**Kick-off: servo motor with belt pulley**

We supply automation kits to builders of packaging and transfer machines. They want one AC servo motor that arrives with its timing pulley fitted. Our contract maker will build 6,000 a year. The aim is 520 euros ex works with pulley, and tooling low enough to pay back in two years.

**Ratings**
- 4.4 kW: 28.4 N m continuous at 1,500 r/min, 71.1 N m peak, 3,000 r/min at most.
- Our drive gives 400 V, 16.5 A continuous and 40.5 A for 3 s. It handles overload and dynamic braking. No holding brake.
- Position to 17 bits a turn, sent serially on a 5 V supply.
- At the belt's middle: 1,470 N radial and 490 N axial. Bearings must last 20,000 h at 1,500 r/min.

**Interfaces**
- Flange 180 mm square, four 13.5 mm holes on a 200 mm circle, pilot 114.3 h6.
- Plain 35 mm shaft without keyway, ending 79 mm in front of the flange face. Some customers swap the pulley for their own hub.
- S8M belt 40 mm wide, 30 teeth, centred 42 mm in front of the face.
- Box receptacles MS3102A22-22P (power) and MS3102A20-29P (signal), on one side.

**Limits**
- 250 mm behind the flange face, 100 mm in front of it, 155 mm from axis to socket top. Only the sockets and what carries them may stand outside the flange's square.
- 28 kg, so that two people can lift it in.
- 40 C ambient without a fan, insulation class F.
- IP67 except at the shaft opening, with a place for an optional shaft seal.

**Maker**
A motor plant with winding, impregnation, presses, machining, grinding, balancing and test bays. Its suppliers cover forgings, castings, powder metal, plastics, rubber, extrusions, sheet metal, plating, circuit boards and catalogue parts.

The designer's answer:

Stations are in mm behind the flange face; negative ones lie in front of it.

## What the belt does to the shaft

The pulley's pitch radius is 30 × 8 / 2π = 38.2 mm. Rated torque pulls the belt with 28.4 / 0.0382 = 743 N. Peak torque pulls with 1,861 N, already above the 1,470 N radial rating before any pretension. I keep both ratings and return to this in the check.

With bearings centred at 15.5 and 166, and the belt at -41.75, 1,470 N puts 1,470 × 207.75 / 150.5 = 2,029 N on the front bearing and 559 N on the rear one. The front bearing also takes the axial load.

## Choosing the layout

| Question | Chosen | Alternative | Why it loses |
|---|---|---|---|
| Torque source | Magnet rotor, direct | Induction rotor | At about 10 kPa of air-gap shear the stack grows from 105 to 188; the motor is then 309 long behind the flange, against 250 |
| | | Small motor and 3:1 gearhead | 9,000 r/min at the motor, and backlash |
| Body | Extruded aluminium frame, two cast ends | Grey iron | About 4.7 kg of aluminium becomes 12.5 kg; the motor reaches 32 kg, against 28 |
| | | One-piece die-cast housing | A far dearer die, against the tooling aim |
| Angle sensing | Encoder with its own bearings | Disc on the motor shaft | Over 188 mm and 80 K, aluminium outgrows steel by 0.17, a third of the 0.5 optical gap |
| Pulley grip | Taper bush inside the hub | Clamp ring ahead of the hub | Teeth and flange seat end at -66 and the shaft at -79, so a ring has 13 to grip; the bush has more than 45 |

## Making 28.4 N m in a 98 mm bore

The bore and the 105 stack need a shear of 28.4 / (2π × 0.049² × 0.105) = 18 kPa, which is reasonable without a fan.

There are twelve teeth with one coil each, and eight poles. Four coils in parallel make a phase, each of 116 turns of 0.9 wire. With an assumed 0.85 T in the gap, and 0.96 for the turned magnet rows, torque at 16.5 A is 3 × (2 × 116 × 0.85 × 0.105 × 0.048 × 0.866 × 0.96 / √2) × 16.5 = 28.9 N m. That is 1.75 N m/A, or 318 V between lines at 3,000 r/min without load, against the drive's 400 V. Each wire carries 4.1 A, or 6.5 A/mm².

Twelve slots and eight poles cog every 15 degrees, so three rows of magnets are turned 5 degrees from one another. One core design does all three: it has three keyways, and each core sits on a different one. The band over the magnets runs 0.75 clear of the stator.

## Holding the stator when aluminium grows

The stack is 160.3 across and the frame's bore 160. Heating the frame to 180 C opens it by about 0.59, so it drops over the stack to a shoulder at 149. Cold, the mean hoop stress is 0.3 / 160 × 70,000 = 131 MPa, with more expected at the section's thinnest wall, 4.8 under the side fins; the program notes 150 there and 6063-T6 yields at about 170, so that wall's stress must be confirmed before release. At 100 C, 0.15 of the fit remains. A wall of 4.8 all round then presses with 66 × 4.8 / 80 = 4.0 MPa and, with friction of 0.12, holds about 2,000 N m, so there is no key.

Shrinking draws the finned frame oval. The bracket seats, 161 in front and 158 behind, are therefore bored afterwards, true to the stator's bore. The spigots have 0.02 of play and carry O-rings.

## Bearings in aluminium ends

An 85 mm bearing seated straight in aluminium would loosen by 85 × 11.5e-6 × 80 = 0.08 when hot. Both bearings sit in steel liners, to be knurled so that they stay put. The model shows them smooth, and 80 K uses up their press of 0.08 and 0.05, so the knurl's hold must be worked out.

The front 6209 is fixed: a screwed retainer clamps its outer ring, and a circlip holds its inner ring. The rear 6206 floats under a wave washer of 130 N. For the front one, P = 0.56 × 2,029 + 2.0 × 620 = 2,376 N, and (33,000 / 2,376)³ gives about 30,000 h at 1,500 r/min.

The shaft's weakest loaded section is the 34.4 run-out at -3. At peak, 1,861 N × 38.75 mm bends it to 18 MPa and 71.1 N m twists it to 9 MPa. Tripled for the notch, that makes √(54² + 3 × 27²) = 71 MPa, against about 250 that C45 endures in reversed bending.

## Gripping a plain shaft

Six M4 screws at about 5 kN draw a slit bush, tapered 1 in 8, into the pulley. With friction of 0.12 on both faces, 30 / (0.0625 + 0.24) = 99 kN presses on the shaft and holds 0.12 × 99,000 × 0.0175 = 208 N m, 2.9 times the peak. Screw heads end at -87.

## Reading the angle

A glass disc of 2,048 lines, interpolated 64 times, gives 131,072 counts. An Oldham disc couples it to the motor shaft, with 0.3 of axial room at each side of its web. A sprung leaf presses each tongue against a firm jaw, so the coupling starts without play; what creep leaves of the leaf's 9 N is to be tested.

## Pieces, materials, processes

At 6,000 a year dies should pay for the castings and sheet parts, while most round parts stay on lathes.

| Pieces | Material | Process and what it asks |
|---|---|---|
| Frame | 6063-T6 | Extruded: one section with fins and bolt cores, then sawn and machined |
| Brackets, pedestal, encoder cover | A380 | Die-cast: draft, even walls, 0.6 stock on cut faces |
| Laminations (210) | M400-50A | Progressive die |
| Slot liners | Class F laminate, listed as PPSU in the program | Cut, folded |
| Slot wedges | PPSU | Extruded, cut to length |
| End insulators | PPS-GF40 | Moulded |
| Shaft, bearing liners, taper bush | C45 | Turned; bearing seats ground |
| Rotor cores | Sintered steel | Pressed with ribs and keyways; bore ground |
| Pulley | Sintered steel | Grooves pressed, which saves hobbing; then turned |
| Pulley flanges | DC01 | Stamped, dished, staked on |
| Retainer | S235 | Stamped, tapped |
| Balance rings, encoder shaft | Stainless 303 | Turned, ground |
| Encoder housing | 6061-T6 | Turned |
| Coupling disc, dust ring | PPSU, PBT-GF30 | Moulded |
| Encoder boards | FR4 | Etched, placed |
| Gaskets, grommet | NBR, silicone | Die-cut, moulded |
| Rating plate, film | PET | Die-cut |

Bought: magnets, winding wire, banding tape, bearings, seals, springs, sockets, code disc, electronic parts and fasteners.

## Leads that let the sockets come off

Three 2.5 mm² leads drop through a grommet to the coils, and an earth lead ends on a bare seat of the frame. All four have a loop in the pedestal, so the power socket lifts 45 mm for soldering. The encoder's five cores end in a plug, with a turn behind the board so that the cover comes off.

## Building and servicing it

1. Stack, insulate, wind and varnish the stator; shrink the frame on; bore the seats.
2. Build the rotor, band and balance it. Fit the rear bearing and the front bracket with its bearing.
3. Slide the rotor in from the front, and bolt on both ends.
4. Connect earth and power, then mount the encoder and its cover.
5. Measure the angle from disc to magnets on the test stand and store it in the encoder.
6. Fit the pulley and draw the bush tight.

The pulley comes off from the front, and the encoder from behind. A replacement encoder needs its angle measured again.

## Check against the brief

| Target | Verdict |
|---|---|
| 28.4 N m continuous, class F | To be tested at 40 C without a fan; 28.9 N m worked out, winding estimated at 140 C. How frame and flange shed the coils' heat, about 270 W, must be worked out first |
| 71.1 N m peak | **Missed by calculation**: 1.75 × 40.5 = 70.9 N m, before saturation. The coils need more turns of thinner wire, the number to be worked out; this raises the voltage at 3,000 r/min |
| 3,000 r/min on 400 V | To be tested; 318 V worked out without load. The drop under load must be added, with the new coils |
| 1,470 N radial, 490 N axial | Met as a steady load by shaft and bearings, with the cast brackets to be tested; **missed at peak torque through this pulley**, where the belt pulls at least 1,861 N. The drive must hold torque below 56 N m, less an allowance for pretension. That costs at least 15 N m of peak; will the buyer accept it? |
| 20,000 h | Fatigue life met by calculation, about 30,000 h; the grease's life in a motor at about 100 C is to be tested, and first worked out from the bearing maker's charts, which may call for another grease |
| 17 bits, 5 V | Resolution met; accuracy to be tested |
| Flange, shaft, sockets | Met in size: 180 square, four 13.5 holes on 200, plain 35 shaft to -79, both receptacles on one side. The pilot is drawn at 114.3, but its h6 must still be added to the tolerances |
| Belt | Met: 30 teeth; the 44.5 between the flanges, centred at -41.75, leaves a 40 belt at -42 at least 2 on each side |
| 250 / 100 / 155 mm | Met: 226 / 87 / 140 |
| Inside the flange's square | Met; the rear bracket is 179 across |
| 28 kg | Met on the estimate of 24.5 kg |
| IP67 except at the shaft | **Missed as drawn**: the retainer's four screw holes have no gasket, and MS3102A sockets are of an unsealed class. Sealant must go under the screw heads, and resin round the pins at both sockets' backs before the leads are soldered on. The shaft opening, which the brief excepts, has only the bearing's own seal |
| Optional shaft seal | **Missed as drawn**: there is an empty 62 mm seat, but the shaft's circlip leaves only 5.2 of its depth, so a seal that fits is still to be found; usual ones are at least 7 wide. The seat must reach 2.5 further forward, which leaves a 7 wide seal 0.7 clear of the turning circlip, and customers' hubs must stop 2 short of the shaft's shoulder. That shoulder, turned to 44.8, must be ground to 45 h11 for the lip |
| 6,000 a year | Dies and extrusion suit it; line capacity to be tested |
| 520 euros, tooling | Not costed; price and payback must be worked out before release. The extruded frame, single core design and pressed grooves serve it |

Two hazards stay open. The frame may reach about 100 C at full load, so it needs a touch warning and, on the machine, a perforated guard that keeps hands off; the class F test and the drive's overload trip must allow for it. There is no temperature sensor in the winding, so protection rests on the drive: its trip must be shown to keep the winding below 155 C, or a sensor added on the signal socket's spare pins.

The model that follows has none of these changes yet. Next:

1. Recalculate the coils, do the other sums still owed above, and redraw the front bracket and the shaft's shoulder. Then, on a sample, measure torque, voltage and winding temperature, load the brackets and prove the sealing under water; release waits for all of this.
2. Get the buyer's answer on peak torque, also before release.
3. Put the guard and the hubs' 2 mm gap in the mounting instructions; no motor ships without them.

design.py (build123d, millimetres) builds the pieces and their assembly, and ends with product, the parts list, where each made piece names the folder of its shop programs. Its other words: bodies: what moves as one, the first standing still; joins: how the copies of a body hold; joints: a tree, each at 0 in the pose drawn; cables: drawn only; order: each copy with the way it comes from, and how far; show: about six seconds of the product at work; stands: false if it is held, hung or bolted down; mounted: what a wall, door or bench holds; in_place: wound, tied or threaded where it sits; carries: the load of its use; yearly: how many are made in a year; spec: the ratings, loads, sizes and flows of such a product; drives: what moves each axis; tools: tool points with their payload; tolerances: datums, sizes and fits that matter, by piece. Part 1 of 3:

FILE: design.py
"""AC servo motor, 4.4 kW, 28.4 N m at 1500 r/min, 180 flange, with a 30-tooth timing pulley.

Most pieces on the motor's axis are drawn where they lie: Z runs back from the flange face, Y points to the sockets.
"""
import math

from build123d import *


# ---- Castings and seals
STOCK = 0.6  # machining stock on die castings
DRAFT_OUT, DRAFT_IN, DRAFT_SHORT = 1.2, 2.5, 6
GASKET_T, GASKET_GAP, STOP_D, BED_RIM = 1, 0.8, 5.2, 1.2  # free and squeezed; the metal stops and the rim that set the squeeze
CORD, GROOVE_W, GROOVE_DEEP = 2, 2.7, 1.6  # O-rings on the spigots
SPIGOT_L, SPIGOT_PLAY, SPIGOT_LAND = 6.5, 0.02, 2  # the spigots centre the rotor in the stator
LEAD_IN, BOND_PLAY = 0.5, 0.03
EDGE_BREAK = 0.3  # on the castings' cut edges that a hand meets

# ---- Flange: the 180 square servo flange, PCD 200, pilot 114.3 h6
FLANGE, FLANGE_R, FLANGE_T = 180, 30, 18
PILOT_D, PILOT_H, PILOT_BORE = 114.3, 3.2, 107
MOUNT_PCD, MOUNT_HOLE = 200, 13.5
RECESS_D, RECESS_DEEP = 152, 1.5  # ring recess round the pilot
NOSE_Z, SEAL_SEAT = -1, 62  # floor inside the pilot, and the empty seat of the optional oil seal
DIAGONALS = (45, 135, 225, 315)

# ---- Frame
FRAME_FRONT, FRAME_REAR = 20, 174.5
FRAME_HALF, ARM_HALF, BEVEL = 89, 55.5, 12  # a cross with bevelled inner corners
PLATE_HALF, CHANNEL_W, CHANNEL_DEEP = 29, 5, 9  # plate face and the two grooves beside it
RIB_PITCH, RIB_DEEP, RIB_GAP = 1.6, 0.5, 1.2
LAND_RIBS, LEDGE_RIBS, BEVEL_RIBS = 10, 11, 8
FIN_GAPS, FIN_PITCH, FIN_GAP, FIN_FIRST, FIN_ROOT_R, FIN_DEEP = 12, 7.5, 4.5, 33, 85, 13  # side fins
RAW_BORE, STATOR_D, REAR_BORE = 156, 160, 157
FRONT_SPIGOT_D, REAR_SPIGOT_D = 161, 158  # the brackets' seats are bored last, true to the stator's bore, since shrinking draws the frame oval
BOLT_R, BOLT_ANGLES, BOLT_L, BOLT_TAPPED, BOLT_CORE, BOLT_HOLE = 92, (30, 120, 210, 300), 30, 27, 8.5, 11
BOLT_SINK_D, BOLT_SINK = 17.5, 14  # counterbores in the flange
DOWEL_R, DOWEL_ANGLE, DOWEL_D, DOWEL_L, DOWEL_PLAY = 89, 63.5, 4, 8, 0.2  # clocks each bracket
DOWEL_IN, REAR_DOWEL_IN = 7, 2.6  # depths of its holes
WINDOW_W, WINDOW_L, WINDOW_Z, WINDOW_R = 20, 14, 158, 5  # way for the phase leads
GROMMET_WALL, GROMMET_FLOOR, GROMMET_DEEP, GROMMET_LIP, LEAD_D, LEAD_PITCH = 1.5, 2.5, 10.3, 1, 2.6, 5.5  # its rubber grommet, for 2.5 mm2 FEP leads (200 C)
SEAT_DEEP, SEAT_PLAY = 0.3, 0.2  # milled seat, kept free of paint, for the pedestal and the earth terminal
SEAT_Y = FRAME_HALF - SEAT_DEEP
EARTH_X, EARTH_Z, EARTH_TAPPED, EARTH_DRILLED = -15, 145, 7.2, 8.3

# ---- Stator: 12 slots, one needle-wound coil a tooth, four coils in parallel a phase, in star
# 116 turns of one 0.9 wire (0.97 over its enamel) fill 65% of a coil's 132 mm2; the 2.0 needle has a lane of 2.4 between two coils
SLOTS, STACK_Z, LAMINATION_T, LAMINATIONS = 12, 44, 0.5, 210
STACK_L = LAMINATIONS * LAMINATION_T
STACK_END = STACK_Z + STACK_L
STATOR_BORE = 98
STATOR_SHRINK = 0.3  # the frame goes on at 180 C; cold its thinnest wall bears 150 MPa, and at 100 C it is still 0.15 tight and holds over 2000 N m
TOOTH_W, SHOE_ROOT, SLOT_BACK, SLOT_R, SLOT_MOUTH, SHOE_TIP = 14, 52.5, 71.5, 72.5, 3.5, 1.5
PEG_R, PEG_ANGLES = 74.5, (30, 150, 210, 330)  # stacking slots, which also take the insulators' pegs
PEG_SLOT_W, PEG_SLOT_L = 3, 3.8  # they run radially: their flanks centre the insulator, and each peg has 0.45 either way for the moulding's shrinkage
LINER_T, LINER_R, LINER_LIP = 0.5, 0.5, 5.2
LINER_PROUD, LINER_PLAY = 3.5, 0.1  # 4 of creepage from wire to stack; the insulators' crowns trap the liner's ends
LINER_L = STACK_L + 2 * LINER_PROUD
WEDGE_T, WEDGE_W = 0.5, 9  # shuts the slot's mouth, and parts the two phases in it
INSULATOR_D, INSULATOR_T, INSULATOR_LEAD, CROWN_H, CROWN_R = 155, 1.8, 0.25, 5.2, 1.5
CHEEK_T, INNER_CHEEK_H, OUTER_CHEEK_H = 1.8, 11.5, 7
COIL_BUILD = ((53.2, 5.5), (69.7, 9.9), (70.4, 3.5))  # place along the tooth, and the coil's thickness there

# ---- Rotor: 8 poles in three rows, skewed against cogging, 0.75 clear of the stator
POLES, MAGNET_ROWS, SKEW = 8, 3, 5
CORE_D, CORE_BORE, SHRINK, CORE_PRESS = 85.4, 50, 0.07, 0.04  # one core a row; the balance rings are shrunk on, the cores pressed
CORE_RIB_W, CORE_RIB_H, GLUE_LINE = 2.1, 0.9, 0.05  # ribs set the magnets' pitch; glass beads in the glue set its thickness
KEY_W, KEY_L, KEY_SUNK, KEYWAY_DEEP, KEYWAY_PLAY = 6, 100, 3.5, 2.8, 0.06  # DIN 6885 key that clocks the three cores
KEYWAY_STEP = 3 * 360 / POLES - SKEW  # each core sits on another of its three keyways, which skews the rows
MAGNET_R = CORE_D / 2 + GLUE_LINE
MAGNET_T, MAGNET_EDGE, MAGNET_ARC, BAND_T = 5, 2, 42, 0.5
MAGNET_L = STACK_L / MAGNET_ROWS
BALANCE_D, BALANCE_T = 92, 5

# ---- Bearings (bore, outside, width) and their seats
FRONT_BEARING, FRONT_BEARING_Z = (45, 85, 19), 6  # 6209, fixed
REAR_BEARING, REAR_BEARING_Z = (30, 62, 16), 158  # 6206, floating
ENCODER_BEARING, ENCODER_BEARING_Z, ENCODER_SPAN = (8, 16, 5), 186, 10  # two 688, pressed apart by a wave washer
SLEEVE_WALL, FRONT_PLAY, FRONT_PRESS = 2, 0.025, 0.08  # the front liner's bore closes by 0.03 as it is pressed in, and ends snug
REAR_PLAY, REAR_PRESS = 0.045, 0.05  # the rear one's closes by 0.013 to 0.025, and ends in 62 G7, where the outer ring slides
REAR_BAND, REAR_RELIEF = 11, 0.15  # it is tight only in the hub's free end, and relieved beside the stiff web
FRONT_HUB_END = FRONT_BEARING_Z + FRONT_BEARING[2]
HUB_FACE_Z = FRONT_HUB_END - 0.1  # the outer ring stands proud, so that the retainer clamps it
FRONT_SEAT_D, REAR_SEAT_D = FRONT_BEARING[1] + 2 * SLEEVE_WALL, REAR_BEARING[1] + 2 * SLEEVE_WALL
RELIEF_D, RELIEF_DEEP = 76, 1  # frees the inner ring
RETAINER_D, RETAINER_BORE, RETAINER_T, RETAINER_R = 110, 76, 4, 49.7
RETAINER_SCREW, RETAINER_SINK_D, RETAINER_HEAD_Z, RETAINER_HOLE = 4, 7.5, 4, 4.5
REAR_WAVE, ENCODER_WAVE = dict(outside=61.4, bore=53, t=0.7, high=2.4), dict(outside=15.7, bore=12.5, t=0.2, high=1.2)  # as fitted
REAR_FLOOR_Z = REAR_BEARING_Z + REAR_BEARING[2] + REAR_WAVE["high"]

# ---- Shaft: plain 35 end, 76 usable
SHAFT_D, SHAFT_END, SHOULDER_Z, SHOULDER_D = 35, -79, -3, 44.8
JOURNAL_FIT = 0.012  # m5
COLLAR_D, ABUTMENT_D, STUB_D, STUB_Z = 55, 37, 12, REAR_BEARING_Z + REAR_BEARING[2]
UNDERCUT_W, UNDERCUT_DEEP = 2, 0.3  # wheel run-outs
CENTRE_D = 8  # centre hole
FRONT_CLIP = dict(groove=42.5, t=1.75, lug=6.7, b=4.7, hole=2.5, wide=5, gap=5.6)  # DIN 471 45 x 1.75
ENCODER_CLIP = dict(groove=7.6, t=0.8, lug=3.2, b=1.5, hole=1.2, wide=2.4, gap=1.8)  # DIN 471 8 x 0.8
CLIP_PLAY = 0.1
SHIM_BORE, SHIM_D, SHIM_T = 8.1, 10, 0.3  # on the encoder's front inner ring: it keeps the circlip's lugs off the outer ring
ENCODER_CLIP_Z = ENCODER_BEARING_Z - SHIM_T

# ---- Rear bracket
RIM_END, PAD_END, PAD_W, PAD_RAMP = 179, 182, 19.2, 4
KNURL_FLUTES, KNURL_DEEP = 48, 0.2  # on the bolts' heads
COVER_SEAT_D, COVER_SEAT_Z, COVER_PILOT_D, COVER_PILOT_Z = 144, 180, 75.7, 183
MOUNT_Z, MOUNT_BORE, MOUNT_PILOT_L, MOUNT_R, MOUNT_ANGLES = 197, 58, 5.5, 32.3, (35, 145, 270)  # encoder mount; its screws stand unevenly, so that it fits one way only
MOUNT_PLAY, SHAFT_HOLE = 0.05, 20
BED_W, BED_HALF, BED_TOP, COVER_GASKET_W = 12, 23.5, 67.5, 7.8  # sunk bed of the cover's gasket, which fills 81% of it
COVER_SCREW_R, COVER_TAPPED, COVER_DRILLED = 54, 9.2, 10.5
MOUNT_TAPPED, MOUNT_DRILLED = 8.2, 9.5

# ---- Sockets: MIL-DTL-5015 box receptacles, shells 22 (1 3/8-18 UNEF) and 20 (1 1/4-18 UNEF)
POWER = dict(z=149, top=140, base=41.3, holes=31.75, thread=34.9, rim=32.5, bore=30.6, barrel=29, pad=44)
SIGNAL = dict(z=204, top=88, base=38.1, holes=29.4, thread=31.75, rim=29, bore=27.2, barrel=26, pad=40)
SOCKET_H, SOCKET_BASE_T, SOCKET_BARREL_L, SOCKET_PITCH, SOCKET_CUP = 21, 3, 7, 25.4 / 18, 4
POWER_PIN_D, POWER_PIN_AT, SIGNAL_PIN_D, SIGNAL_RINGS = 3.6, 4.95, 1.6, ((8.8, 12), (3.9, 5))
SCREW_HOLE, WASHER_T = 3.4, 0.5

# ---- Pedestal
PEDESTAL_W, PEDESTAL_L, PEDESTAL_SHIFT, PEDESTAL_KNEE, PEDESTAL_R = 50, 56, 3, 12, 4
PEDESTAL_WALL, PEDESTAL_ROOF, PEDESTAL_POST = 3, 3.5, 7
PEDESTAL_H = POWER["top"] - SOCKET_H - GASKET_GAP - SEAT_Y
PEDESTAL_TAPPED, PEDESTAL_DRILLED = 7, 7.8

# ---- Encoder cover
COVER_Z, COVER_END = COVER_SEAT_Z + GASKET_GAP, 226
COVER_R, COVER_BORE, COVER_ROOF, COVER_FOOT_R, COVER_FOOT_T, COVER_LUG = 40.8, 76, 2.8, 49.5, 4, 11
TOWER_HALF, TOWER_WALL, TOWER_ROOF = 21, 2.8, 3
TOWER_RIB_X, TOWER_RIB_H, TOWER_TAPPED, TOWER_DRILLED = 12.2, 7.2, 5.3, 6.1  # inner ribs that keep the socket's screw holes blind
TOWER_TOP = SIGNAL["top"] - SOCKET_H - GASKET_GAP
COVER_FIN_STEP, COVER_FIN_T, COVER_FIN_R = 10, (3.9, 2.4), (48.5, 46.3)  # at the foot and at the tip

# ---- Encoder: 2048 lines, interpolated to 17 bits
TONGUE_W, TONGUE_H, COUPLING_D, COUPLING_WEB, COUPLING_FLOAT = 3, 4, 19, 1.6, 0.3  # the shaft hole keeps the disc within 0.5 of the axis
JAW_W, JAW_T, LEAF_W, LEAF_T, LEAF_GAP, LEAF_BEND = 10, 1.8, 5, 1.1, 0.2, 0.12  # a leaf presses each tongue on its jaw with 9 N: 33 N mm without play, where the encoder takes 8
BEAD_FROM, BEAD_TO = 0.7, 1.3  # where the leaf bears, from the slot's mouth
COUPLING_L, COUPLING_Z = 2 * TONGUE_H + COUPLING_WEB, STUB_Z + COUPLING_FLOAT
ENCODER_SHAFT_Z = COUPLING_Z + COUPLING_L + COUPLING_FLOAT
DECK_Z = ENCODER_BEARING_Z + ENCODER_SPAN + ENCODER_BEARING[2]
HOUSING_D, HOUSING_RIM, HOUSING_BOSS_D, HOUSING_LIP_D, HOUSING_SPIGOT_L = 71, 1, 22, 13.8, 5  # the pilot is in before the tongue meets the coupling
DISC_D, DISC_BORE, DISC_T, DISC_Z, DISC_HUB_D, TRACK_R = 40, 8, 1, DECK_Z + 2.4, 16, 18
DISC_PLAY = 0.025  # on its ground spigot: the room in which its track is centred before the glue is cured
RING_D, RING_H, RING_WALL, RING_SCREW_R, RING_ANGLES, RING_BOSS = 57.2, 11, 1.8, 25, (90, 210, 330), 5.6
LUG_W, LUG_T, LUG_H, LED_SINK = 7, 2.5, 6, 2
BOARD_Z, BOARD_T, DETECTOR_T = DECK_Z + RING_H, 1.6, 1
DETECTOR_R, DETECTOR_HALF, DETECTOR_EDGE, DETECTOR_SCREW_R, DETECTOR_ANGLES = 26.5, 18, -9, 23.2, (232, 281)
DETECTOR_TAPPED, DETECTOR_DRILLED = 5, 6.5
DETECTOR_PINS, DETECTOR_PIN_D, DETECTOR_PIN_L, DETECTOR_PIN_PLAY = ((-15.3, -11.5), (15.3, -11.5)), 2, 6, 0.05
STACKER_R, STACKER_ANGLE = 22.4, 303  # board-to-board connector
HEADER_AT = (11, 19.5)  # the lead's keyed header on the main board

# ---- Pulley: 30 teeth for an S8M belt, 40 wide; the groove is ISO 13050's S8M
PULLEY_TEETH, PULLEY_D, PULLEY_PHASE = 30, 75, 87.5
S8M_WIDE, S8M_DEEP, S8M_PITCH_LINE = 5.2, 2.83, 0.686  # the flanks' centres lie that far apart, on the belt's pitch line
S8M_FLANK_R, S8M_TIP_R, S8M_ROOT_R = 5.3, 0.75, 0.4
TEETH_FROM, TEETH_TO, HUB_D, HUB_END = -19.5, -64, 62, -74.5
CHEEK_D, CHEEK_SEAT, CHEEK_BORE, CHEEK_SHEET, CHEEK_FLARE, CHEEK_BEND = 83, 66, 66.2, 1.5, 15, 6
SEAT_PROUD, SWAGE, STAKES, STAKE_W, STAKE_H, STAKE_OVER, STAKE_FIRST = 0.5, 0.3, 10, 1.8, 0.9, 0.7, -3.5
BUSH_FLANGE_Z, BUSH_FLANGE_T = -76, 7
BUSH_L, BUSH_SMALL_D, BUSH_TAPER, BUSH_SLIT, BUSH_GRIP = 45, 38.4, 1 / 8, 1.5, 0.03
BUSH_SCREW, BUSH_HOLE, BUSH_CORE = 4, 4.5, 3.3  # thread, clearance hole and tap drill
BUSH_SCREW_R, BUSH_ANGLES, JACK_ANGLES = 26.5, (30, 90, 150, 210, 270, 330), (120, 300)
PULLEY_BORE, PULLEY_TAPPED, PULLEY_DRILLED = 35.5, 10.5, 12.5

# ---- Rating plate
LABEL_W, LABEL_L, LABEL_T, LABEL_Z = 28, 36, 0.2, 71.5
FILM_W, FILM_L, FILM_T = 31, 38, 0.1  # the clear film over it


# ======================================================================== helpers
def polar(r, angle):
    return r * math.cos(math.radians(angle)), r * math.sin(math.radians(angle))


def circle_of(r, angles):
    return [polar(r, a) for a in angles]


def square_of(side):
    return [(x * side / 2, y * side / 2) for x, y in ((1, 1), (-1, 1), (-1, -1), (1, -1))]


def lean(depth, angle):
    return depth * math.tan(math.radians(angle))


def level(z):
    return Plane.XY.offset(z)


def figure(points, plane=Plane.XY):
    """A closed outline through (u, v) or (u, v, corner radius)."""
    with BuildSketch(plane) as sketch:
        with BuildLine():
            Polyline(*[p[:2] for p in points], close=True)
        make_face()
        for p in points:
            if len(p) == 3:
                fillet(sketch.vertices().sort_by_distance((p[0], p[1], 0))[0], p[2])
    return sketch.sketch


def section(points):
    """Half section (radius, z) of a round piece."""
    return figure(points, Plane.XZ)


def tube(bore, outside, z0, z1, inner=0, outer=0):
    """Half section of a ring, with chamfers on its inner and outer edges."""
    a, b = bore / 2, outside / 2
    points = [(a, z0 + inner), (a + inner, z0), (b - outer, z0), (b, z0 + outer), (b, z1 - outer), (b - outer, z1), (a + inner, z1), (a, z1 - inner)]
    return section(list(dict.fromkeys(points)))


def bores(places, d, z0, z1, d1=None):
    """Round holes or posts along Z; tapered if d1, the diameter at z1, is given."""
    with BuildPart() as pin:
        revolve(section([(0, z0), (d / 2, z0), ((d1 or d) / 2, z1), (0, z1)]), Axis.Z)
    return [Pos(*p) * pin.part for p in places]


def blind(places, d, face, way, depth, thread=0, tapped=0):
    """Drilled blind holes from the face at that z, running the way +1 or -1, with their thread at the major diameter."""
    mouth = [(thread / 2, -1), (thread / 2, tapped), (d / 2, tapped)] if thread else [(d / 2, -1)]
    points = [(0, -1), *mouth, (d / 2, depth), (0, depth + lean(d / 2, 20))]
    with BuildPart() as hole:
        revolve(section([(r, face + way * z) for r, z in points]), Axis.Z)
    return [Pos(*p) * hole.part for p in places]


def face_on(part, plane):
    """The face of a part that reaches furthest in that plane."""
    return max(part.faces().filter_by(plane).filter_by(lambda f: plane.contains(f.center())), key=lambda f: f.outer_wire().length)


def on_top(y, z):
    """A place on the socket side: its Z points away from the axis, its Y toward the flange."""
    return Plane(origin=(0, y, z), x_dir=(1, 0, 0), z_dir=(0, 1, 0)).location


def cross_outline(grow=0.0, z=0.0):
    """The frame's outline without ribs and fins; the brackets follow it."""
    half, arm = FRAME_HALF + grow, ARM_HALF + grow
    quarter = [(half, arm, 1.5 + grow), (arm + BEVEL, arm, 3), (arm, arm + BEVEL, 3), (arm, half, 1.5 + grow)]
    return figure([(c * x - s * y, s * x + c * y, r) for c, s in ((1, 0), (0, 1), (-1, 0), (0, -1)) for x, y, r in quarter], level(z))


def spigot(bore, face, way):
    """Turned outline of a bracket's spigot, from its tip to the face at that z, with the O-ring's groove."""
    r, tip = (bore - SPIGOT_PLAY) / 2, face + way * SPIGOT_L
    near, far, floor = face + way * SPIGOT_LAND, face + way * (SPIGOT_LAND + GROOVE_W), bore / 2 - GROOVE_DEEP
    return [(r - LEAD_IN, tip), (r, tip - way * LEAD_IN), (r, far), (floor, far), (floor, near), (r, near), (r, face)]


BOLTS, DOWEL = circle_of(BOLT_R, BOLT_ANGLES), [polar(DOWEL_R, DOWEL_ANGLE)]
MOUNT_HOLES, RETAINER_SCREWS = circle_of(MOUNT_PCD / 2, DIAGONALS), circle_of(RETAINER_R, DIAGONALS)
COVER_SCREWS, MOUNT_SCREWS = circle_of(COVER_SCREW_R, DIAGONALS), circle_of(MOUNT_R, MOUNT_ANGLES)
RING_SCREWS, BUSH_SCREWS = circle_of(RING_SCREW_R, RING_ANGLES), circle_of(BUSH_SCREW_R, BUSH_ANGLES)
DETECTOR_SCREWS = circle_of(DETECTOR_SCREW_R, DETECTOR_ANGLES)
TEETH = [k * 360 / SLOTS for k in range(SLOTS)]
PEGS = circle_of(PEG_R, PEG_ANGLES)


# ======================================================================== frame
def frame_profile():
    """The extrusion's section."""
    ledge = [ARM_HALF + BEVEL + 2.4 + k * RIB_PITCH for k in range(LEDGE_RIBS)]
    slope = [(k - (BEVEL_RIBS - 1) / 2) * RIB_PITCH / math.sqrt(2) for k in range(BEVEL_RIBS)]
    land = [PLATE_HALF + CHANNEL_W + (k + 1) * RIB_PITCH for k in range(LAND_RIBS)]
    middle = ARM_HALF + BEVEL / 2
    corner = [*[Location((x, ARM_HALF), 0) for x in ledge], *[Location((ARM_HALF, y), -90) for y in ledge], *[Location((middle + s, middle - s), -45) for s in slope]]
    grooves = [Rot(Z=a) * g for a in (0, 90, 180, 270) for g in corner] + [Rot(Z=a) * Pos(s * x, FRAME_HALF) for a in (0, 180) for s in (1, -1) for x in land]
    with BuildSketch() as profile:
        add(cross_outline())
        with Locations(*grooves):
            Polygon((0, -RIB_DEEP), (RIB_GAP * 0.6, RIB_DEEP * 0.2), (-RIB_GAP * 0.6, RIB_DEEP * 0.2), align=None, mode=Mode.SUBTRACT)
        with GridLocations(2 * PLATE_HALF + CHANNEL_W, 2 * FRAME_HALF, 2, 2):
            RectangleRounded(CHANNEL_W, 2 * CHANNEL_DEEP, 2, mode=Mode.SUBTRACT)
        for k in range(FIN_GAPS):
            y = FIN_FIRST - k * FIN_PITCH
            deep = min(FRAME_HALF - math.sqrt(FIN_ROOT_R**2 - y**2), FIN_DEEP)
            with Locations((FRAME_HALF, y), (-FRAME_HALF, -y)):
                SlotOverall(2 * deep, FIN_GAP, mode=Mode.SUBTRACT)
        Circle(RAW_BORE / 2, mode=Mode.SUBTRACT)
        with Locations(*BOLTS):
            Circle(BOLT_CORE / 2, mode=Mode.SUBTRACT)
    return profile.sketch


def spigot_seat(d, face, way):
    """Bored outline of a spigot's seat, from the O-ring's lead-in at the face at that z to its run-out."""
    r, end = d / 2, face + way * SPIGOT_L
    return [(r + LEAD_IN, face), (r, face + way), (r, end), (r - LEAD_IN, end + way * LEAD_IN)]


FRONT_SPIGOT_SEAT, REAR_SPIGOT_SEAT = spigot_seat(FRONT_SPIGOT_D, FRAME_FRONT, 1), spigot_seat(REAR_SPIGOT_D, FRAME_REAR, -1)
STATOR_SHOULDER = [(STATOR_D / 2, STACK_END), (REAR_BORE / 2, STACK_END)]
FRAME_BORE = [*FRONT_SPIGOT_SEAT, *STATOR_SHOULDER, *REAR_SPIGOT_SEAT[::-1]]
SEAT_W, SEAT_L = PEDESTAL_W + 2 * SEAT_PLAY, PEDESTAL_L + SEAT_PLAY + 2  # it runs out at the frame's rear end
SEAT_Z = POWER["z"] - PEDESTAL_SHIFT - PEDESTAL_L / 2 - SEAT_PLAY + SEAT_L / 2


def make_frame():
    with BuildPart() as frame:
        extrude(Pos(Z=FRAME_FRONT) * frame_profile(), FRAME_REAR - FRAME_FRONT, dir=(0, 0, 1))
        revolve(section([(0, FRAME_FRONT), *FRAME_BORE, (0, FRAME_REAR)]), Axis.Z, mode=Mode.SUBTRACT)
        for face, way in ((FRAME_FRONT, 1), (FRAME_REAR, -1)):
            add(bores(BOLTS, 10, face, face + way * BOLT_TAPPED) + blind(DOWEL, DOWEL_D, face, way, DOWEL_IN), mode=Mode.SUBTRACT)
        with BuildSketch(Plane(on_top(SEAT_Y, SEAT_Z))):
            RectangleRounded(SEAT_W, SEAT_L, PEDESTAL_R + SEAT_PLAY)
        extrude(amount=SEAT_DEEP, mode=Mode.SUBTRACT)
        with BuildSketch(Plane(on_top(SEAT_Y, WINDOW_Z))):
            RectangleRounded(WINDOW_W, WINDOW_L, WINDOW_R)
        extrude(amount=-15, mode=Mode.SUBTRACT)
        with Locations(on_top(SEAT_Y, POWER["z"])):
            add(blind(square_of(POWER["holes"]), 2.5, 0, -1, PEDESTAL_DRILLED, 3, PEDESTAL_TAPPED), mode=Mode.SUBTRACT)
        with Locations(on_top(SEAT_Y, EARTH_Z)):
            add(blind([(EARTH_X, 0)], 3.3, 0, -1, EARTH_DRILLED, 4, EARTH_TAPPED), mode=Mode.SUBTRACT)
    return frame.part


# ======================================================================== front bracket
FRONT_WEB_Z, FRONT_FLOOR_Z, FRONT_RING_R, FRONT_HUB_R = 5, 3.2, 76.6, 49.2


def front_pockets():
    """Cored pockets in the back of the flange: under the frame, and beside each mounting hole"""
    with BuildSketch(level(FRAME_FRONT + STOCK)) as covered:
        add(cross_outline(-1.2))
        Rectangle(FLANGE - 7, FLANGE - 7, mode=Mode.INTERSECT)
        Circle(STATOR_D / 2 + 1.5, mode=Mode.SUBTRACT)
        with Locations(*BOLTS):
            Circle(BOLT_SINK_D / 2 + 2, mode=Mode.SUBTRACT)
        with Locations(*[Rot(Z=a) * Pos(DOWEL[0][0], DOWEL[0][1] + 5) for a in (0, 90, 180, 270)]):
            SlotCenterToCenter(10, 7, rotation=90, mode=Mode.SUBTRACT)
    wing = [(65, 57, 1.5), (86, 57, 2), (85, 75, 1.5), (77, 63, 5)]
    wings = [Rot(Z=a) * figure(points, level(FLANGE_T)) for points in (wing, [(y, x, r) for x, y, r in wing]) for a in (0, 90, 180, 270)]
    return wings + [offset(offset(face, -1.6), 1.6) for face in covered.sketch.faces()]


def front_casting():
    tip, hub, ring = -PILOT_H - STOCK, HUB_FACE_Z + STOCK, FRAME_FRONT + SPIGOT_L + STOCK
    seat, pilot, outer = FRONT_SEAT_D / 2 - STOCK + 0.2, PILOT_D / 2 + STOCK, FRONT_SPIGOT_D / 2 + STOCK - 0.2
    pockets = front_pockets()
    with BuildPart() as bracket:
        with BuildSketch(level(-STOCK)):
            RectangleRounded(FLANGE, FLANGE, FLANGE_R)
        extrude(amount=FLANGE_T + STOCK, taper=DRAFT_OUT)
        extrude(cross_outline(0, FLANGE_T), FRAME_FRONT + STOCK - FLANGE_T, dir=(0, 0, 1), taper=DRAFT_IN)
        revolve(section([(0, tip), (pilot - 0.2, tip), (pilot + 0.1, RECESS_DEEP), (outer + 0.3, RECESS_DEEP), (outer + 0.3, FRAME_FRONT + STOCK), (outer, ring), (0, ring)]), Axis.Z)
        for pocket in pockets:
            extrude(pocket, pocket.faces()[0].center().Z - FRONT_FLOOR_Z, dir=(0, 0, -1), taper=2, mode=Mode.SUBTRACT)
        # Front: ring recess, the hollow of the pilot, and its shallow pockets
        revolve(section([(pilot - 0.2, tip), (pilot + 0.1, RECESS_DEEP, 0.8), (RECESS_D / 2 - 0.2, RECESS_DEEP, 0.8), (RECESS_D / 2 + 0.1, -STOCK), (RECESS_D / 2 + 0.1, tip)]), Axis.Z, mode=Mode.SUBTRACT)
        revolve(section([(0, tip), (PILOT_BORE / 2 + 0.3, tip), (PILOT_BORE / 2, NOSE_Z), (0, NOSE_Z)]), Axis.Z, mode=Mode.SUBTRACT)
        with BuildSketch(level(NOSE_Z)):
            for angle in DIAGONALS:
                for start in (12, 51):
                    SlotArc(CenterArc((0, 0), 40, angle + start, 27, mode=Mode.PRIVATE).edge().trim(0.15, 0.85), 7)
        extrude(amount=3, taper=DRAFT_SHORT, mode=Mode.SUBTRACT)
        # Back: the room for the coil ends, the bearing hub, ribs and screw bosses
        revolve(section([(FRONT_HUB_R, hub), (FRONT_HUB_R + 0.8, FRONT_WEB_Z, 2), (FRONT_RING_R - 0.9, FRONT_WEB_Z, 2), (FRONT_RING_R, ring), (seat, ring), (seat, hub)]), Axis.Z, mode=Mode.SUBTRACT)
        revolve(section([(0, ring), (seat, ring), (seat, hub), (seat - 0.8, FRONT_BEARING_Z - STOCK + 1.2), (RELIEF_D / 2, FRONT_BEARING_Z - STOCK + 1.2), (RELIEF_D / 2 - 0.2, FRONT_BEARING_Z - RELIEF_DEEP),
                         (SEAL_SEAT / 2 - 0.3, FRONT_BEARING_Z - RELIEF_DEEP), (SEAL_SEAT / 2 - 0.8, NOSE_Z), (0, NOSE_Z)]), Axis.Z, mode=Mode.SUBTRACT)
        with BuildSketch(level(FRONT_WEB_Z - 1)):
            with PolarLocations((FRONT_HUB_R + FRONT_RING_R) / 2, 8):
                Rectangle(FRONT_RING_R - FRONT_HUB_R + 3, 4.5)
        extrude(amount=13, taper=DRAFT_IN)
        add(bores(circle_of(RETAINER_R + 0.6, DIAGONALS), 11, FRONT_WEB_Z - 1, hub, 9.6))
        # Cored leads of the holes
        add(bores(MOUNT_HOLES, MOUNT_HOLE - 0.6, -STOCK, FLANGE_T - 1.5, MOUNT_HOLE - 2), mode=Mode.SUBTRACT)
        add(bores(BOLTS, BOLT_SINK_D - 0.6, -STOCK, BOLT_SINK - 0.5, BOLT_SINK_D - 1.8) + bores(BOLTS, BOLT_HOLE - 0.6, BOLT_SINK - 0.5, FRAME_FRONT - 1, BOLT_HOLE - 1.2), mode=Mode.SUBTRACT)
        add(bores(RETAINER_SCREWS, RETAINER_SINK_D - 0.6, NOSE_Z, RETAINER_HEAD_Z - 0.5, RETAINER_SINK_D - 1.4), mode=Mode.SUBTRACT)
        add(bores(RETAINER_SCREWS, RETAINER_HOLE - 0.5, RETAINER_HEAD_Z - 0.5, RETAINER_HEAD_Z + 11, RETAINER_HOLE - 1.3), mode=Mode.SUBTRACT)
    return bracket.part


FRONT_FACE = [(PILOT_D / 2 - LEAD_IN, -PILOT_H), (PILOT_D / 2, LEAD_IN - PILOT_H), (PILOT_D / 2, 0)]
# Broken rims of the pilot's hollow, the seal seat and the ring recess
FRONT_LIPS = [[(d / 2 + EDGE_BREAK, z), (d / 2 - EDGE_BREAK, z + 2 * EDGE_BREAK)]
              for d, z in ((PILOT_BORE + 2 * lean(PILOT_H + NOSE_Z, DRAFT_SHORT), -PILOT_H), (SEAL_SEAT, NOSE_Z), (RECESS_D, 0))]
FRONT_SEAT = [(FRONT_SEAT_D / 2 + LEAD_IN, HUB_FACE_Z), (FRONT_SEAT_D / 2, HUB_FACE_Z - LEAD_IN), (FRONT_SEAT_D / 2, FRONT_BEARING_Z), (SEAL_SEAT / 2, FRONT_BEARING_Z)]


def make_front_bracket():
    with BuildPart() as bracket:
        add(front_casting())
        revolve(section([(0, -5), (0, -PILOT_H), *FRONT_FACE, (FLANGE, 0), (FLANGE, -5)]), Axis.Z, mode=Mode.SUBTRACT)
        revolve(section([(0, 30), (0, NOSE_Z - 1), (SEAL_SEAT / 2, NOSE_Z - 1), *FRONT_SEAT[::-1], (60, HUB_FACE_Z), (60, FRAME_FRONT + SPIGOT_L),
                         *spigot(FRONT_SPIGOT_D, FRAME_FRONT, 1), (FLANGE, FRAME_FRONT), (FLANGE, 30)]), Axis.Z, mode=Mode.SUBTRACT)
        add(bores(MOUNT_HOLES, MOUNT_HOLE, -1, FRAME_FRONT) + bores(BOLTS, BOLT_HOLE, -1, FRAME_FRONT) + bores(RETAINER_SCREWS, RETAINER_HOLE, -2, 30), mode=Mode.SUBTRACT)
        add(bores(BOLTS, BOLT_SINK_D, -1, BOLT_SINK) + bores(RETAINER_SCREWS, RETAINER_SINK_D, -2, RETAINER_HEAD_Z), mode=Mode.SUBTRACT)
        add(blind(DOWEL, DOWEL_D + DOWEL_PLAY, FRAME_FRONT, -1, DOWEL_IN), mode=Mode.SUBTRACT)
        chamfer(face_on(bracket.part, level(0)).outer_wire().edges(), EDGE_BREAK)
        for places, d, face, way in ((MOUNT_HOLES, MOUNT_HOLE, 0, 1), (MOUNT_HOLES, MOUNT_HOLE, FLANGE_T, -1), (BOLTS, BOLT_SINK_D, 0, 1)):
            add(bores(places, d + 2 * EDGE_BREAK, face, face + way * EDGE_BREAK, d), mode=Mode.SUBTRACT)
        for top, foot in FRONT_LIPS:
            revolve(section([top, foot, (foot[0], top[1])]), Axis.Z, mode=Mode.SUBTRACT)
    return bracket.part


# ======================================================================== rear bracket
REAR_WEB_Z, REAR_RING_R, REAR_HUB_R, MOUNT_WALL = 175.5, 74, 37.5, 3.5


def pad_ramp():
    """The blend from the first bolt's pad down to the bracket's back, on its two inner sides."""
    with BuildPart() as ramp:
        for z, more in ((RIM_END - 0.1, PAD_RAMP), (PAD_END - 0.6, 0)):
            with BuildSketch(level(z)):
                with Locations((BOLTS[0][0] - (more + 1) / 2, BOLTS[0][1] - (more + 1) / 2)):
                    RectangleRounded(PAD_W - 2 + more, PAD_W - 2 + more, 2.5 + more / 2)
        loft(ruled=True)
    return ramp.part


def rear_casting():
    face, ring, hub = FRAME_REAR - STOCK, FRAME_REAR - SPIGOT_L - STOCK, REAR_BEARING_Z - STOCK
    seat, outer, pad, top = REAR_SEAT_D / 2 - STOCK + 0.2, REAR_SPIGOT_D / 2 + STOCK - 0.2, COVER_Z + STOCK, MOUNT_Z + STOCK
    mount, pilot, ramp = MOUNT_BORE / 2, COVER_PILOT_D / 2 + STOCK, pad_ramp()
    with BuildPart() as bracket:
        extrude(cross_outline(0.5, face), RIM_END - face, dir=(0, 0, 1), taper=DRAFT_IN)
        fillet(bracket.faces().sort_by(Axis.Z)[-1].edges(), 1)
        with BuildSketch(level(RIM_END - 1.5)):
            with Locations(*BOLTS):
                RectangleRounded(PAD_W, PAD_W, 2.5)
        extrude(amount=PAD_END - RIM_END + 1.5, taper=DRAFT_IN + 1)
        fillet(bracket.edges().group_by(Axis.Z)[-1], 0.8)
        with PolarLocations(0, len(BOLTS)):
            add(ramp)
        revolve(section([(0, ring), (outer, ring), (outer + 0.3, face), (outer + 0.3, RIM_END - 1), (COVER_SEAT_D / 2 + 0.3, RIM_END - 1), (COVER_SEAT_D / 2, pad), (pilot, pad), (pilot - 0.3, COVER_PILOT_Z),
                         (mount + MOUNT_WALL + 0.4, COVER_PILOT_Z, 0.8), (mount + MOUNT_WALL, top), (mount - 0.3, top), (mount - 1, COVER_SEAT_Z, 1), (0, COVER_SEAT_Z)]), Axis.Z)
        revolve(section([(0, ring), (REAR_RING_R, ring), (REAR_RING_R - 0.5, REAR_WEB_Z, 1.5), (0, REAR_WEB_Z)]), Axis.Z, mode=Mode.SUBTRACT)
        revolve(section([(0, hub), (REAR_HUB_R, hub), (REAR_HUB_R + 0.7, REAR_WEB_Z, 1.5), (REAR_HUB_R + 4, REAR_WEB_Z), (REAR_HUB_R + 4, REAR_WEB_Z + 1), (0, REAR_WEB_Z + 1)]), Axis.Z)
        with BuildSketch(level(REAR_WEB_Z + 1)):
            with PolarLocations((REAR_HUB_R + REAR_RING_R) / 2, 8):
                Rectangle(REAR_RING_R - REAR_HUB_R + 3, 4)
        extrude(amount=-6.5, taper=DRAFT_SHORT)
        add(bores(COVER_SCREWS, 9, REAR_WEB_Z + 1, FRAME_REAR - SPIGOT_L, 8) + bores(circle_of(MOUNT_R + 0.2, MOUNT_ANGLES), 7.6, COVER_PILOT_Z - 1, top, 6.6))
        revolve(section([(0, hub), (seat, hub), (seat - 0.8, REAR_FLOOR_Z - STOCK), (SHAFT_HOLE / 2 - 0.8, REAR_FLOOR_Z - STOCK), (SHAFT_HOLE / 2 - 0.3, COVER_SEAT_Z), (0, COVER_SEAT_Z)]), Axis.Z, mode=Mode.SUBTRACT)
        add(bores(BOLTS, BOLT_HOLE - 0.6, PAD_END, FRAME_REAR + 1, BOLT_HOLE - 1.6), mode=Mode.SUBTRACT)
    return bracket.part


REAR_SEAT = [(REAR_SEAT_D / 2 + LEAD_IN, REAR_BEARING_Z), (REAR_SEAT_D / 2, REAR_BEARING_Z + LEAD_IN), (REAR_SEAT_D / 2, REAR_FLOOR_Z), (SHAFT_HOLE / 2, REAR_FLOOR_Z), (SHAFT_HOLE / 2, COVER_SEAT_Z + 1)]
MOUNT_SEAT = [(MOUNT_BORE / 2 + LEAD_IN, MOUNT_Z), (MOUNT_BORE / 2, MOUNT_Z - LEAD_IN), (MOUNT_BORE / 2, MOUNT_Z - MOUNT_PILOT_L), (MOUNT_BORE / 2 - 2, MOUNT_Z - MOUNT_PILOT_L)]
COVER_SEAT = [(COVER_PILOT_D / 2 - LEAD_IN, COVER_PILOT_Z), (COVER_PILOT_D / 2, COVER_PILOT_Z - LEAD_IN), (COVER_PILOT_D / 2, COVER_Z), (COVER_SEAT_D / 2 + 1, COVER_Z)]


def make_rear_bracket():
    with BuildPart() as bracket:
        add(rear_casting())
        revolve(section([(0, 150), (0, COVER_SEAT_Z + 1), *REAR_SEAT[::-1], (50, REAR_BEARING_Z), (50, FRAME_REAR - SPIGOT_L - 1), (70, FRAME_REAR - SPIGOT_L - 1), (70, FRAME_REAR - SPIGOT_L),
                         *spigot(REAR_SPIGOT_D, FRAME_REAR, -1), (FLANGE, FRAME_REAR), (FLANGE, 150)]), Axis.Z, mode=Mode.SUBTRACT)
        revolve(section([*MOUNT_SEAT[::-1], (COVER_SEAT[0][0], MOUNT_Z), *COVER_SEAT, (COVER_SEAT[-1][0], 200), (MOUNT_SEAT[-1][0], 200)]), Axis.Z, mode=Mode.SUBTRACT)
        with BuildSketch(level(COVER_SEAT_Z)):
            Circle(COVER_PILOT_D / 2 + BED_W)
            with Locations((0, BED_TOP)):
                RectangleRounded(2 * BED_HALF, BED_TOP / 2, BED_W / 2, align=(Align.CENTER, Align.MAX))
            Circle(COVER_PILOT_D / 2, mode=Mode.SUBTRACT)
        extrude(amount=GASKET_GAP, mode=Mode.SUBTRACT)
        add(bores(BOLTS, BOLT_HOLE, FRAME_REAR - 1, PAD_END + 1) + blind(DOWEL, DOWEL_D + DOWEL_PLAY, FRAME_REAR, 1, REAR_DOWEL_IN), mode=Mode.SUBTRACT)
        add(blind(COVER_SCREWS, 3.3, COVER_Z, -1, COVER_DRILLED, 4, COVER_TAPPED) + blind(MOUNT_SCREWS, 2.5, MOUNT_Z, -1, MOUNT_DRILLED, 3, MOUNT_TAPPED), mode=Mode.SUBTRACT)
        for z in (FRAME_REAR, COVER_Z):
            chamfer(face_on(bracket.part, level(z)).outer_wire().edges(), EDGE_BREAK)
    return bracket.part


def sleeve_sizes(bearing, play, press, z0, z1):
    """Bore, outside and ends of a steel bearing liner."""
    return bearing[1] + play, bearing[1] + 2 * SLEEVE_WALL + press, z0, z1


FRONT_SLEEVE = sleeve_sizes(FRONT_BEARING, FRONT_PLAY, FRONT_PRESS, FRONT_BEARING_Z, FRONT_HUB_END - 0.5)
REAR_SLEEVE = sleeve_sizes(REAR_BEARING, REAR_PLAY, REAR_PRESS, REAR_BEARING_Z, REAR_FLOOR_Z)
REAR_NOSE_R = (REAR_SLEEVE[1] - REAR_RELIEF) / 2
REAR_SLEEVE_NOSE = [(REAR_NOSE_R - LEAD_IN, REAR_FLOOR_Z), (REAR_NOSE_R, REAR_FLOOR_Z - LEAD_IN), (REAR_NOSE_R, REAR_BEARING_Z + REAR_BAND + LEAD_IN), (REAR_SLEEVE[1] / 2, REAR_BEARING_Z + REAR_BAND)]


def make_front_bearing_liner():
    with BuildPart() as sleeve:
        revolve(tube(*FRONT_SLEEVE, LEAD_IN, LEAD_IN), Axis.Z)
    return sleeve.part


def make_rear_bearing_liner():
    with BuildPart() as sleeve:
        revolve(tube(*REAR_SLEEVE, LEAD_IN, LEAD_IN), Axis.Z)
        revolve(section([*REAR_SLEEVE_NOSE, (REAR_HUB_R, REAR_SLEEVE_NOSE[-1][1]), (REAR_HUB_R, REAR_FLOOR_Z)]), Axis.Z, mode=Mode.SUBTRACT)
    return sleeve.part


def make_bearing_retainer():
    with BuildPart() as plate:
        with BuildSketch():
            Circle(RETAINER_D / 2)
            Circle(RETAINER_BORE / 2, mode=Mode.SUBTRACT)
            with Locations(*RETAINER_SCREWS):
                Circle(RETAINER_SCREW / 2, mode=Mode.SUBTRACT)
        extrude(amount=RETAINER_T)
    return plate.part


# ======================================================================== pedestal and cover
def pedestal_level(z, inset=0.0):
    """The pedestal's outline at a height: upright to the knee, then tapered to the socket's pad."""
    knee = lean(PEDESTAL_KNEE, DRAFT_IN)
    t = max(z - PEDESTAL_KNEE, 0) / (PEDESTAL_H - PEDESTAL_KNEE)
    draft = 2 * lean(min(z, PEDESTAL_KNEE), DRAFT_IN)
    w, length = (foot - draft - t * (foot - 2 * knee - POWER["pad"]) - 2 * inset for foot in (PEDESTAL_W, PEDESTAL_L))
    with BuildSketch(level(z)) as outline:
        with Locations((0, PEDESTAL_SHIFT * (1 - t))):
            RectangleRounded(w, length, PEDESTAL_R - inset / 2)
    return outline.sketch


def pedestal_casting():
    roof, at, stop = PEDESTAL_H - PEDESTAL_ROOF, POWER["holes"] / 2, PEDESTAL_H + GASKET_GAP + STOCK
    with BuildPart() as room:
        loft([pedestal_level(z, PEDESTAL_WALL) for z in (-STOCK, PEDESTAL_KNEE, roof)], ruled=True)
        with BuildSketch(level(-STOCK)):  # posts for the four long screws, tied to the walls
            with Locations(*[(s * (at + 10), at) for s in (1, -1)]):
                RectangleRounded(20 + PEDESTAL_POST, PEDESTAL_POST, 3)
            with Locations(*[(s * (at + 10), -at - 10) for s in (1, -1)]):
                RectangleRounded(20 + PEDESTAL_POST, 20 + PEDESTAL_POST, 3)
        extrude(amount=PEDESTAL_H, taper=-2, mode=Mode.SUBTRACT)
    with BuildPart() as pedestal:
        loft([pedestal_level(z) for z in (-STOCK, PEDESTAL_KNEE, PEDESTAL_H)], ruled=True)
        add(room.part, mode=Mode.SUBTRACT)
        add(bores(square_of(POWER["holes"]), STOP_D, PEDESTAL_H, stop, STOP_D - 0.2))
        add(bores([(0, 0)], POWER["barrel"] + 1.4, roof, PEDESTAL_H, POWER["barrel"] + 0.6), mode=Mode.SUBTRACT)
        add(bores(square_of(POWER["holes"]), SCREW_HOLE - 0.1, -STOCK, 13, 2.5) + bores(square_of(POWER["holes"]), SCREW_HOLE - 0.1, stop, PEDESTAL_H - 13, 2.5), mode=Mode.SUBTRACT)
    return pedestal.part


def make_pedestal():
    """Its rim and its four stops are milled and left bare: they earth it and the socket's shell from the frame's seat, and set the gaskets' squeeze."""
    with BuildPart() as pedestal:
        add(pedestal_casting())
        split(bisect_by=Plane.XY)
        split(bisect_by=level(PEDESTAL_H + GASKET_GAP), keep=Keep.BOTTOM)
        extrude(pedestal_level(0, BED_RIM), GASKET_GAP, dir=(0, 0, 1), mode=Mode.SUBTRACT)
        add(bores(square_of(POWER["holes"]), SCREW_HOLE, -1, PEDESTAL_H + 2), mode=Mode.SUBTRACT)
    return pedestal.part


def keyhole(r, half, top, z, corner):
    """The cover's plan: a round cup, and the tower that carries the socket."""
    with BuildSketch(level(z)) as plan:
        Circle(r)
        Rectangle(2 * half, top, align=(Align.CENTER, Align.MIN))
        fillet([v for v in plan.vertices() if v.Y > 1], corner)
    return plan.sketch


def cover_foot(z, top):
    with BuildSketch(level(z)) as foot:
        Circle(COVER_FOOT_R)
        Rectangle(2 * TOWER_HALF + 4, top, align=(Align.CENTER, Align.MIN))
        with PolarLocations(COVER_SCREW_R - COVER_LUG / 2, 4, DIAGONALS[0]):
            SlotCenterToCenter(COVER_LUG, COVER_LUG)
        fillet([v for v in foot.vertices() if abs(v.Y) > 1 and math.hypot(v.X, v.Y) < COVER_FOOT_R + 0.1], 2)
    return foot.sketch

def cover_casting():
    mouth, foot = COVER_Z - STOCK, COVER_Z + COVER_FOOT_T
    high = COVER_END - mouth
    top = TOWER_TOP + GASKET_GAP + lean(high, DRAFT_OUT) + 0.05
    with BuildPart() as fin:
        for z, t, r in zip((foot - 1, COVER_END), COVER_FIN_T, COVER_FIN_R):
            with BuildSketch(level(z)):
                with Locations(((r + 35) / 2, 0)):
                    SlotOverall(r - 35, t)
        loft(ruled=True)
        fillet(fin.edges().group_by(Axis.Z)[-1], 1)
    with BuildSketch(level(mouth)) as room:
        add(keyhole(COVER_BORE / 2, TOWER_HALF - TOWER_WALL, TOWER_TOP - TOWER_ROOF, 0, 2))
        with Locations(*[(s * (TOWER_RIB_X + 10), TOWER_TOP - TOWER_RIB_H + 10) for s in (1, -1)]):
            RectangleRounded(20, 20, 1.5, mode=Mode.SUBTRACT)
    with BuildPart() as cover:
        extrude(keyhole(COVER_R, TOWER_HALF, top, mouth, 2), high, dir=(0, 0, 1), taper=DRAFT_OUT)
        fillet(cover.edges().group_by(Axis.Z)[-1], 0.8)
        extrude(cover_foot(mouth, top - 0.3), foot - mouth, dir=(0, 0, 1), taper=DRAFT_IN + 1)
        add([Rot(Z=a) * fin.part for a in range(130, 411, COVER_FIN_STEP)])
        extrude(room.sketch, high - COVER_ROOF, dir=(0, 0, 1), taper=1.5, mode=Mode.SUBTRACT)
    return cover.part


TOWER_PAD = Plane(on_top(TOWER_TOP, 0))


def make_encoder_cover():
    with BuildPart() as cover:
        add(cover_casting())
        split(bisect_by=level(COVER_Z))
        split(bisect_by=TOWER_PAD, keep=Keep.BOTTOM)
        chamfer(face_on(cover.part, TOWER_PAD).outer_wire().edges(), EDGE_BREAK)
        add(bores(COVER_SCREWS, 4.5, COVER_Z - 1, COVER_Z + COVER_FOOT_T + 1), mode=Mode.SUBTRACT)
        with Locations(on_top(TOWER_TOP, SIGNAL["z"])):
            add(bores(square_of(SIGNAL["holes"]), STOP_D, 0, GASKET_GAP))
            add(bores([(0, 0)], SIGNAL["barrel"] + 1, 1, -10) + blind(square_of(SIGNAL["holes"]), 2.5, GASKET_GAP, -1, TOWER_DRILLED, 3, TOWER_TAPPED), mode=Mode.SUBTRACT)
    return cover.part


# ======================================================================== gaskets and plate
def sheet_of(outline, t):
    with BuildPart() as sheet:
        extrude(outline, t, dir=(0, 0, 1))
    return sheet.part


def socket_gasket(socket):
    with BuildSketch() as gasket:
        RectangleRounded(socket["pad"], socket["pad"], PEDESTAL_R)
        Circle(socket["barrel"] / 2 + 0.3, mode=Mode.SUBTRACT)
        with Locations(*square_of(socket["holes"])):
            Circle(STOP_D / 2 + 0.2, mode=Mode.SUBTRACT)
    return sheet_of(gasket.sketch, GASKET_T)


def make_power_socket_gasket():
    return socket_gasket(POWER)


def make_encoder_socket_gasket():
    return socket_gasket(SIGNAL)


def make_pedestal_gasket():
    with BuildSketch() as gasket:
        add(pedestal_level(0, BED_RIM + 0.3))
        with Locations((0, PEDESTAL_SHIFT)):
            RectangleRounded(WINDOW_W + 3, PEDESTAL_L - 8, 3, mode=Mode.SUBTRACT)
        RectangleRounded(PEDESTAL_W - 9, POWER["holes"] - PEDESTAL_POST - 3, 3, mode=Mode.SUBTRACT)  # room for the earth terminal
        with Locations(*square_of(POWER["holes"])):
            Circle(SCREW_HOLE / 2, mode=Mode.SUBTRACT)
    return sheet_of(gasket.sketch, GASKET_T)


def make_cover_gasket():
    bore = COVER_BORE / 2 + 0.5
    with BuildSketch() as gasket:
        add(keyhole(bore + COVER_GASKET_W, BED_HALF - 1, TOWER_TOP, 0, 5))
        add(keyhole(bore, TOWER_HALF - TOWER_WALL, TOWER_TOP - TOWER_ROOF, 0, 2), mode=Mode.SUBTRACT)
    return sheet_of(gasket.sketch, GASKET_T)


def grommet_room():
    """The grommet's hollow, and the three holes that grip the phase leads."""
    floor = GROMMET_FLOOR - GROMMET_DEEP
    with BuildPart() as room:
        with BuildSketch(level(GROMMET_WALL)):
            RectangleRounded(WINDOW_W - 2 * GROMMET_WALL, WINDOW_L - 2 * GROMMET_WALL, WINDOW_R - GROMMET_WALL)
        extrude(amount=floor - GROMMET_WALL, taper=1)
        add(bores([(k * LEAD_PITCH, 0) for k in (-1, 0, 1)], LEAD_D - 0.2, floor, -GROMMET_DEEP))
    return room.part


def make_lead_grommet():
    with BuildPart() as grommet:
        for grow, high in ((0.2, -GROMMET_DEEP), (GROMMET_LIP, GROMMET_WALL)):
            with BuildSketch():
                RectangleRounded(WINDOW_W + 2 * grow, WINDOW_L + 2 * grow, WINDOW_R + grow)
            extrude(amount=high)
        add(grommet_room(), mode=Mode.SUBTRACT)
    return grommet.part


def make_rating_plate():
    with BuildSketch() as plate:
        RectangleRounded(LABEL_W, LABEL_L, 2.5)
    return sheet_of(plate.sketch, LABEL_T)


def make_plate_film():
    with BuildSketch() as film:
        RectangleRounded(FILM_W, FILM_L, 2.5)
    return sheet_of(film.sketch, FILM_T)


# ======================================================================== stator
def slot_side():
    """One flank of a slot, from the mouth to the middle of its back; the tooth lies along X."""
    half = 180 / SLOTS
    mouth = [polar(r, half - math.degrees(math.asin(SLOT_MOUTH / 2 / r))) for r in (STATOR_BORE / 2 - 1, STATOR_BORE / 2 + SHOE_TIP)]
    return [*mouth, (SHOE_ROOT, TOOTH_W / 2), (SLOT_BACK, TOOTH_W / 2), polar(SLOT_R, half)]


def across_slot(points):
    """A flank and its mirror image on the next tooth."""
    c, s = polar(1, 360 / SLOTS)
    return points + [(c * x + s * y, s * x - c * y) for x, y in points[-2::-1]]


def slot_outline():
    """The slot between the tooth on X and the next; the corners at the teeth's flanks are rounded."""
    return figure([(*p, LINER_R) if k in (2, 3, 5, 6) else p for k, p in enumerate(across_slot(slot_side()))])


def make_lamination():
    slot = slot_outline()
    with BuildSketch() as plan:
        Circle((STATOR_D + STATOR_SHRINK) / 2)
        Circle(STATOR_BORE / 2, mode=Mode.SUBTRACT)
        with PolarLocations(0, SLOTS):
            add(slot, mode=Mode.SUBTRACT)
        with Locations(*[Rot(Z=a) * Pos(PEG_R) for a in PEG_ANGLES]):
            SlotOverall(PEG_SLOT_L, PEG_SLOT_W, mode=Mode.SUBTRACT)
    return sheet_of(plan.sketch, LAMINATION_T)


def liner_path():
    """Corners of the slot liner's outer face: lip, flank and back on each of two teeth."""
    _, tip, root, *rest = slot_side()
    t = LINER_LIP / math.dist(tip, root)
    return across_slot([(root[0] + t * (tip[0] - root[0]), root[1] + t * (tip[1] - root[1])), root, *rest])


def make_slot_liner():
    with BuildPart() as liner:
        with BuildSketch():
            with BuildLine():
                FilletPolyline(*liner_path(), radius=LINER_R + LINER_T)
                offset(amount=LINER_T, side=Side.LEFT)
            make_face()
        extrude(amount=LINER_L, dir=(0, 0, 1))
    return liner.part


def make_slot_wedge():
    """Its head lies on the liner's lips, and its web stands between the coils; the slot's middle lies along X."""
    tip, root = (Vector(p).rotate(Axis.Z, -180 / SLOTS) for p in slot_side()[1:3])
    slope = (root.X - tip.X) / (tip.Y - root.Y)
    seat = tip.X + LINER_T * math.hypot(1, slope)
    edge, back = seat + slope * (WEDGE_W - SLOT_MOUTH) / 2, SLOT_R - LINER_T - LINER_PLAY
    half = [(seat, SLOT_MOUTH / 2), (edge, WEDGE_W / 2), (edge + WEDGE_T, WEDGE_W / 2), (seat + WEDGE_T, SLOT_MOUTH / 2), (seat + WEDGE_T, WEDGE_T / 2), (back, WEDGE_T / 2)]
    return sheet_of(figure(half + [(x, -y) for x, y in half[::-1]]), LINER_L)


def liner_rooms():
    """The insulator's slots, up to its crowns; they widen toward the stack, which leads the liners in."""
    with BuildPart() as room:
        for z, grow in ((0, INSULATOR_LEAD), (LINER_PROUD + LINER_PLAY, 0.05)):
            with BuildSketch(level(z)):
                offset(slot_outline(), grow, kind=Kind.INTERSECTION)
        loft(ruled=True)
    return [Rot(Z=a) * room.part for a in TEETH]


def make_end_insulator():
    under = LINER_PROUD + LINER_PLAY
    with BuildPart() as tooth:  # the crown that the wire bends over, between two cheeks; it caps the liners' ends and is cored from below
        with BuildSketch(Plane.YZ.offset(SHOE_ROOT - 0.5)) as crown:
            with Locations((0, INSULATOR_T)):
                Rectangle(TOOTH_W + 2 * LINER_T, CROWN_H - INSULATOR_T, align=(Align.CENTER, Align.MIN))
            fillet(crown.vertices().group_by(Axis.Y)[-1], CROWN_R)
        extrude(amount=SLOT_BACK - SHOE_ROOT + 1.5)
        for x, wide, high in ((SHOE_ROOT - CHEEK_T / 2 + 0.4, TOOTH_W + 1, INNER_CHEEK_H), (SLOT_BACK + CHEEK_T / 2 + 0.1, 2 * TOOTH_W, OUTER_CHEEK_H)):
            with BuildSketch(level(INSULATOR_T)):
                with Locations((x, 0)):
                    RectangleRounded(CHEEK_T, wide, 0.6)
            extrude(amount=high - INSULATOR_T, taper=1)
    with BuildPart() as ring:
        revolve(tube(STATOR_BORE + 0.4, INSULATOR_D, 0, INSULATOR_T), Axis.Z)
        with PolarLocations(0, SLOTS):
            add(tooth.part)
        add(liner_rooms(), mode=Mode.SUBTRACT)
        with BuildSketch():
            with PolarLocations((SHOE_ROOT + SLOT_BACK) / 2, SLOTS):
                RectangleRounded(SLOT_BACK - SHOE_ROOT - 2, TOOTH_W - 2 * INSULATOR_T, 1)
        extrude(amount=under - 0.2, taper=2, mode=Mode.SUBTRACT)
        add(bores(PEGS, PEG_SLOT_W - 0.1, 0, -2.5, PEG_SLOT_W - 0.3))
    return ring.part


def make_coil():
    """The winding on one tooth, drawn as its envelope; the tooth lies along X."""
    wide, long = TOOTH_W + 2 * LINER_T, STACK_L + 2 * CROWN_H
    with BuildPart() as coil:
        for x, build in COIL_BUILD:
            with BuildSketch(Plane.YZ.offset(x)):
                RectangleRounded(wide + 2 * build, long + 2 * build, build + CROWN_R)
        loft(ruled=True)
        with BuildSketch(Plane.YZ):
            RectangleRounded(wide, long, CROWN_R)
        extrude(amount=STATOR_D / 2, mode=Mode.SUBTRACT)
    return coil.part
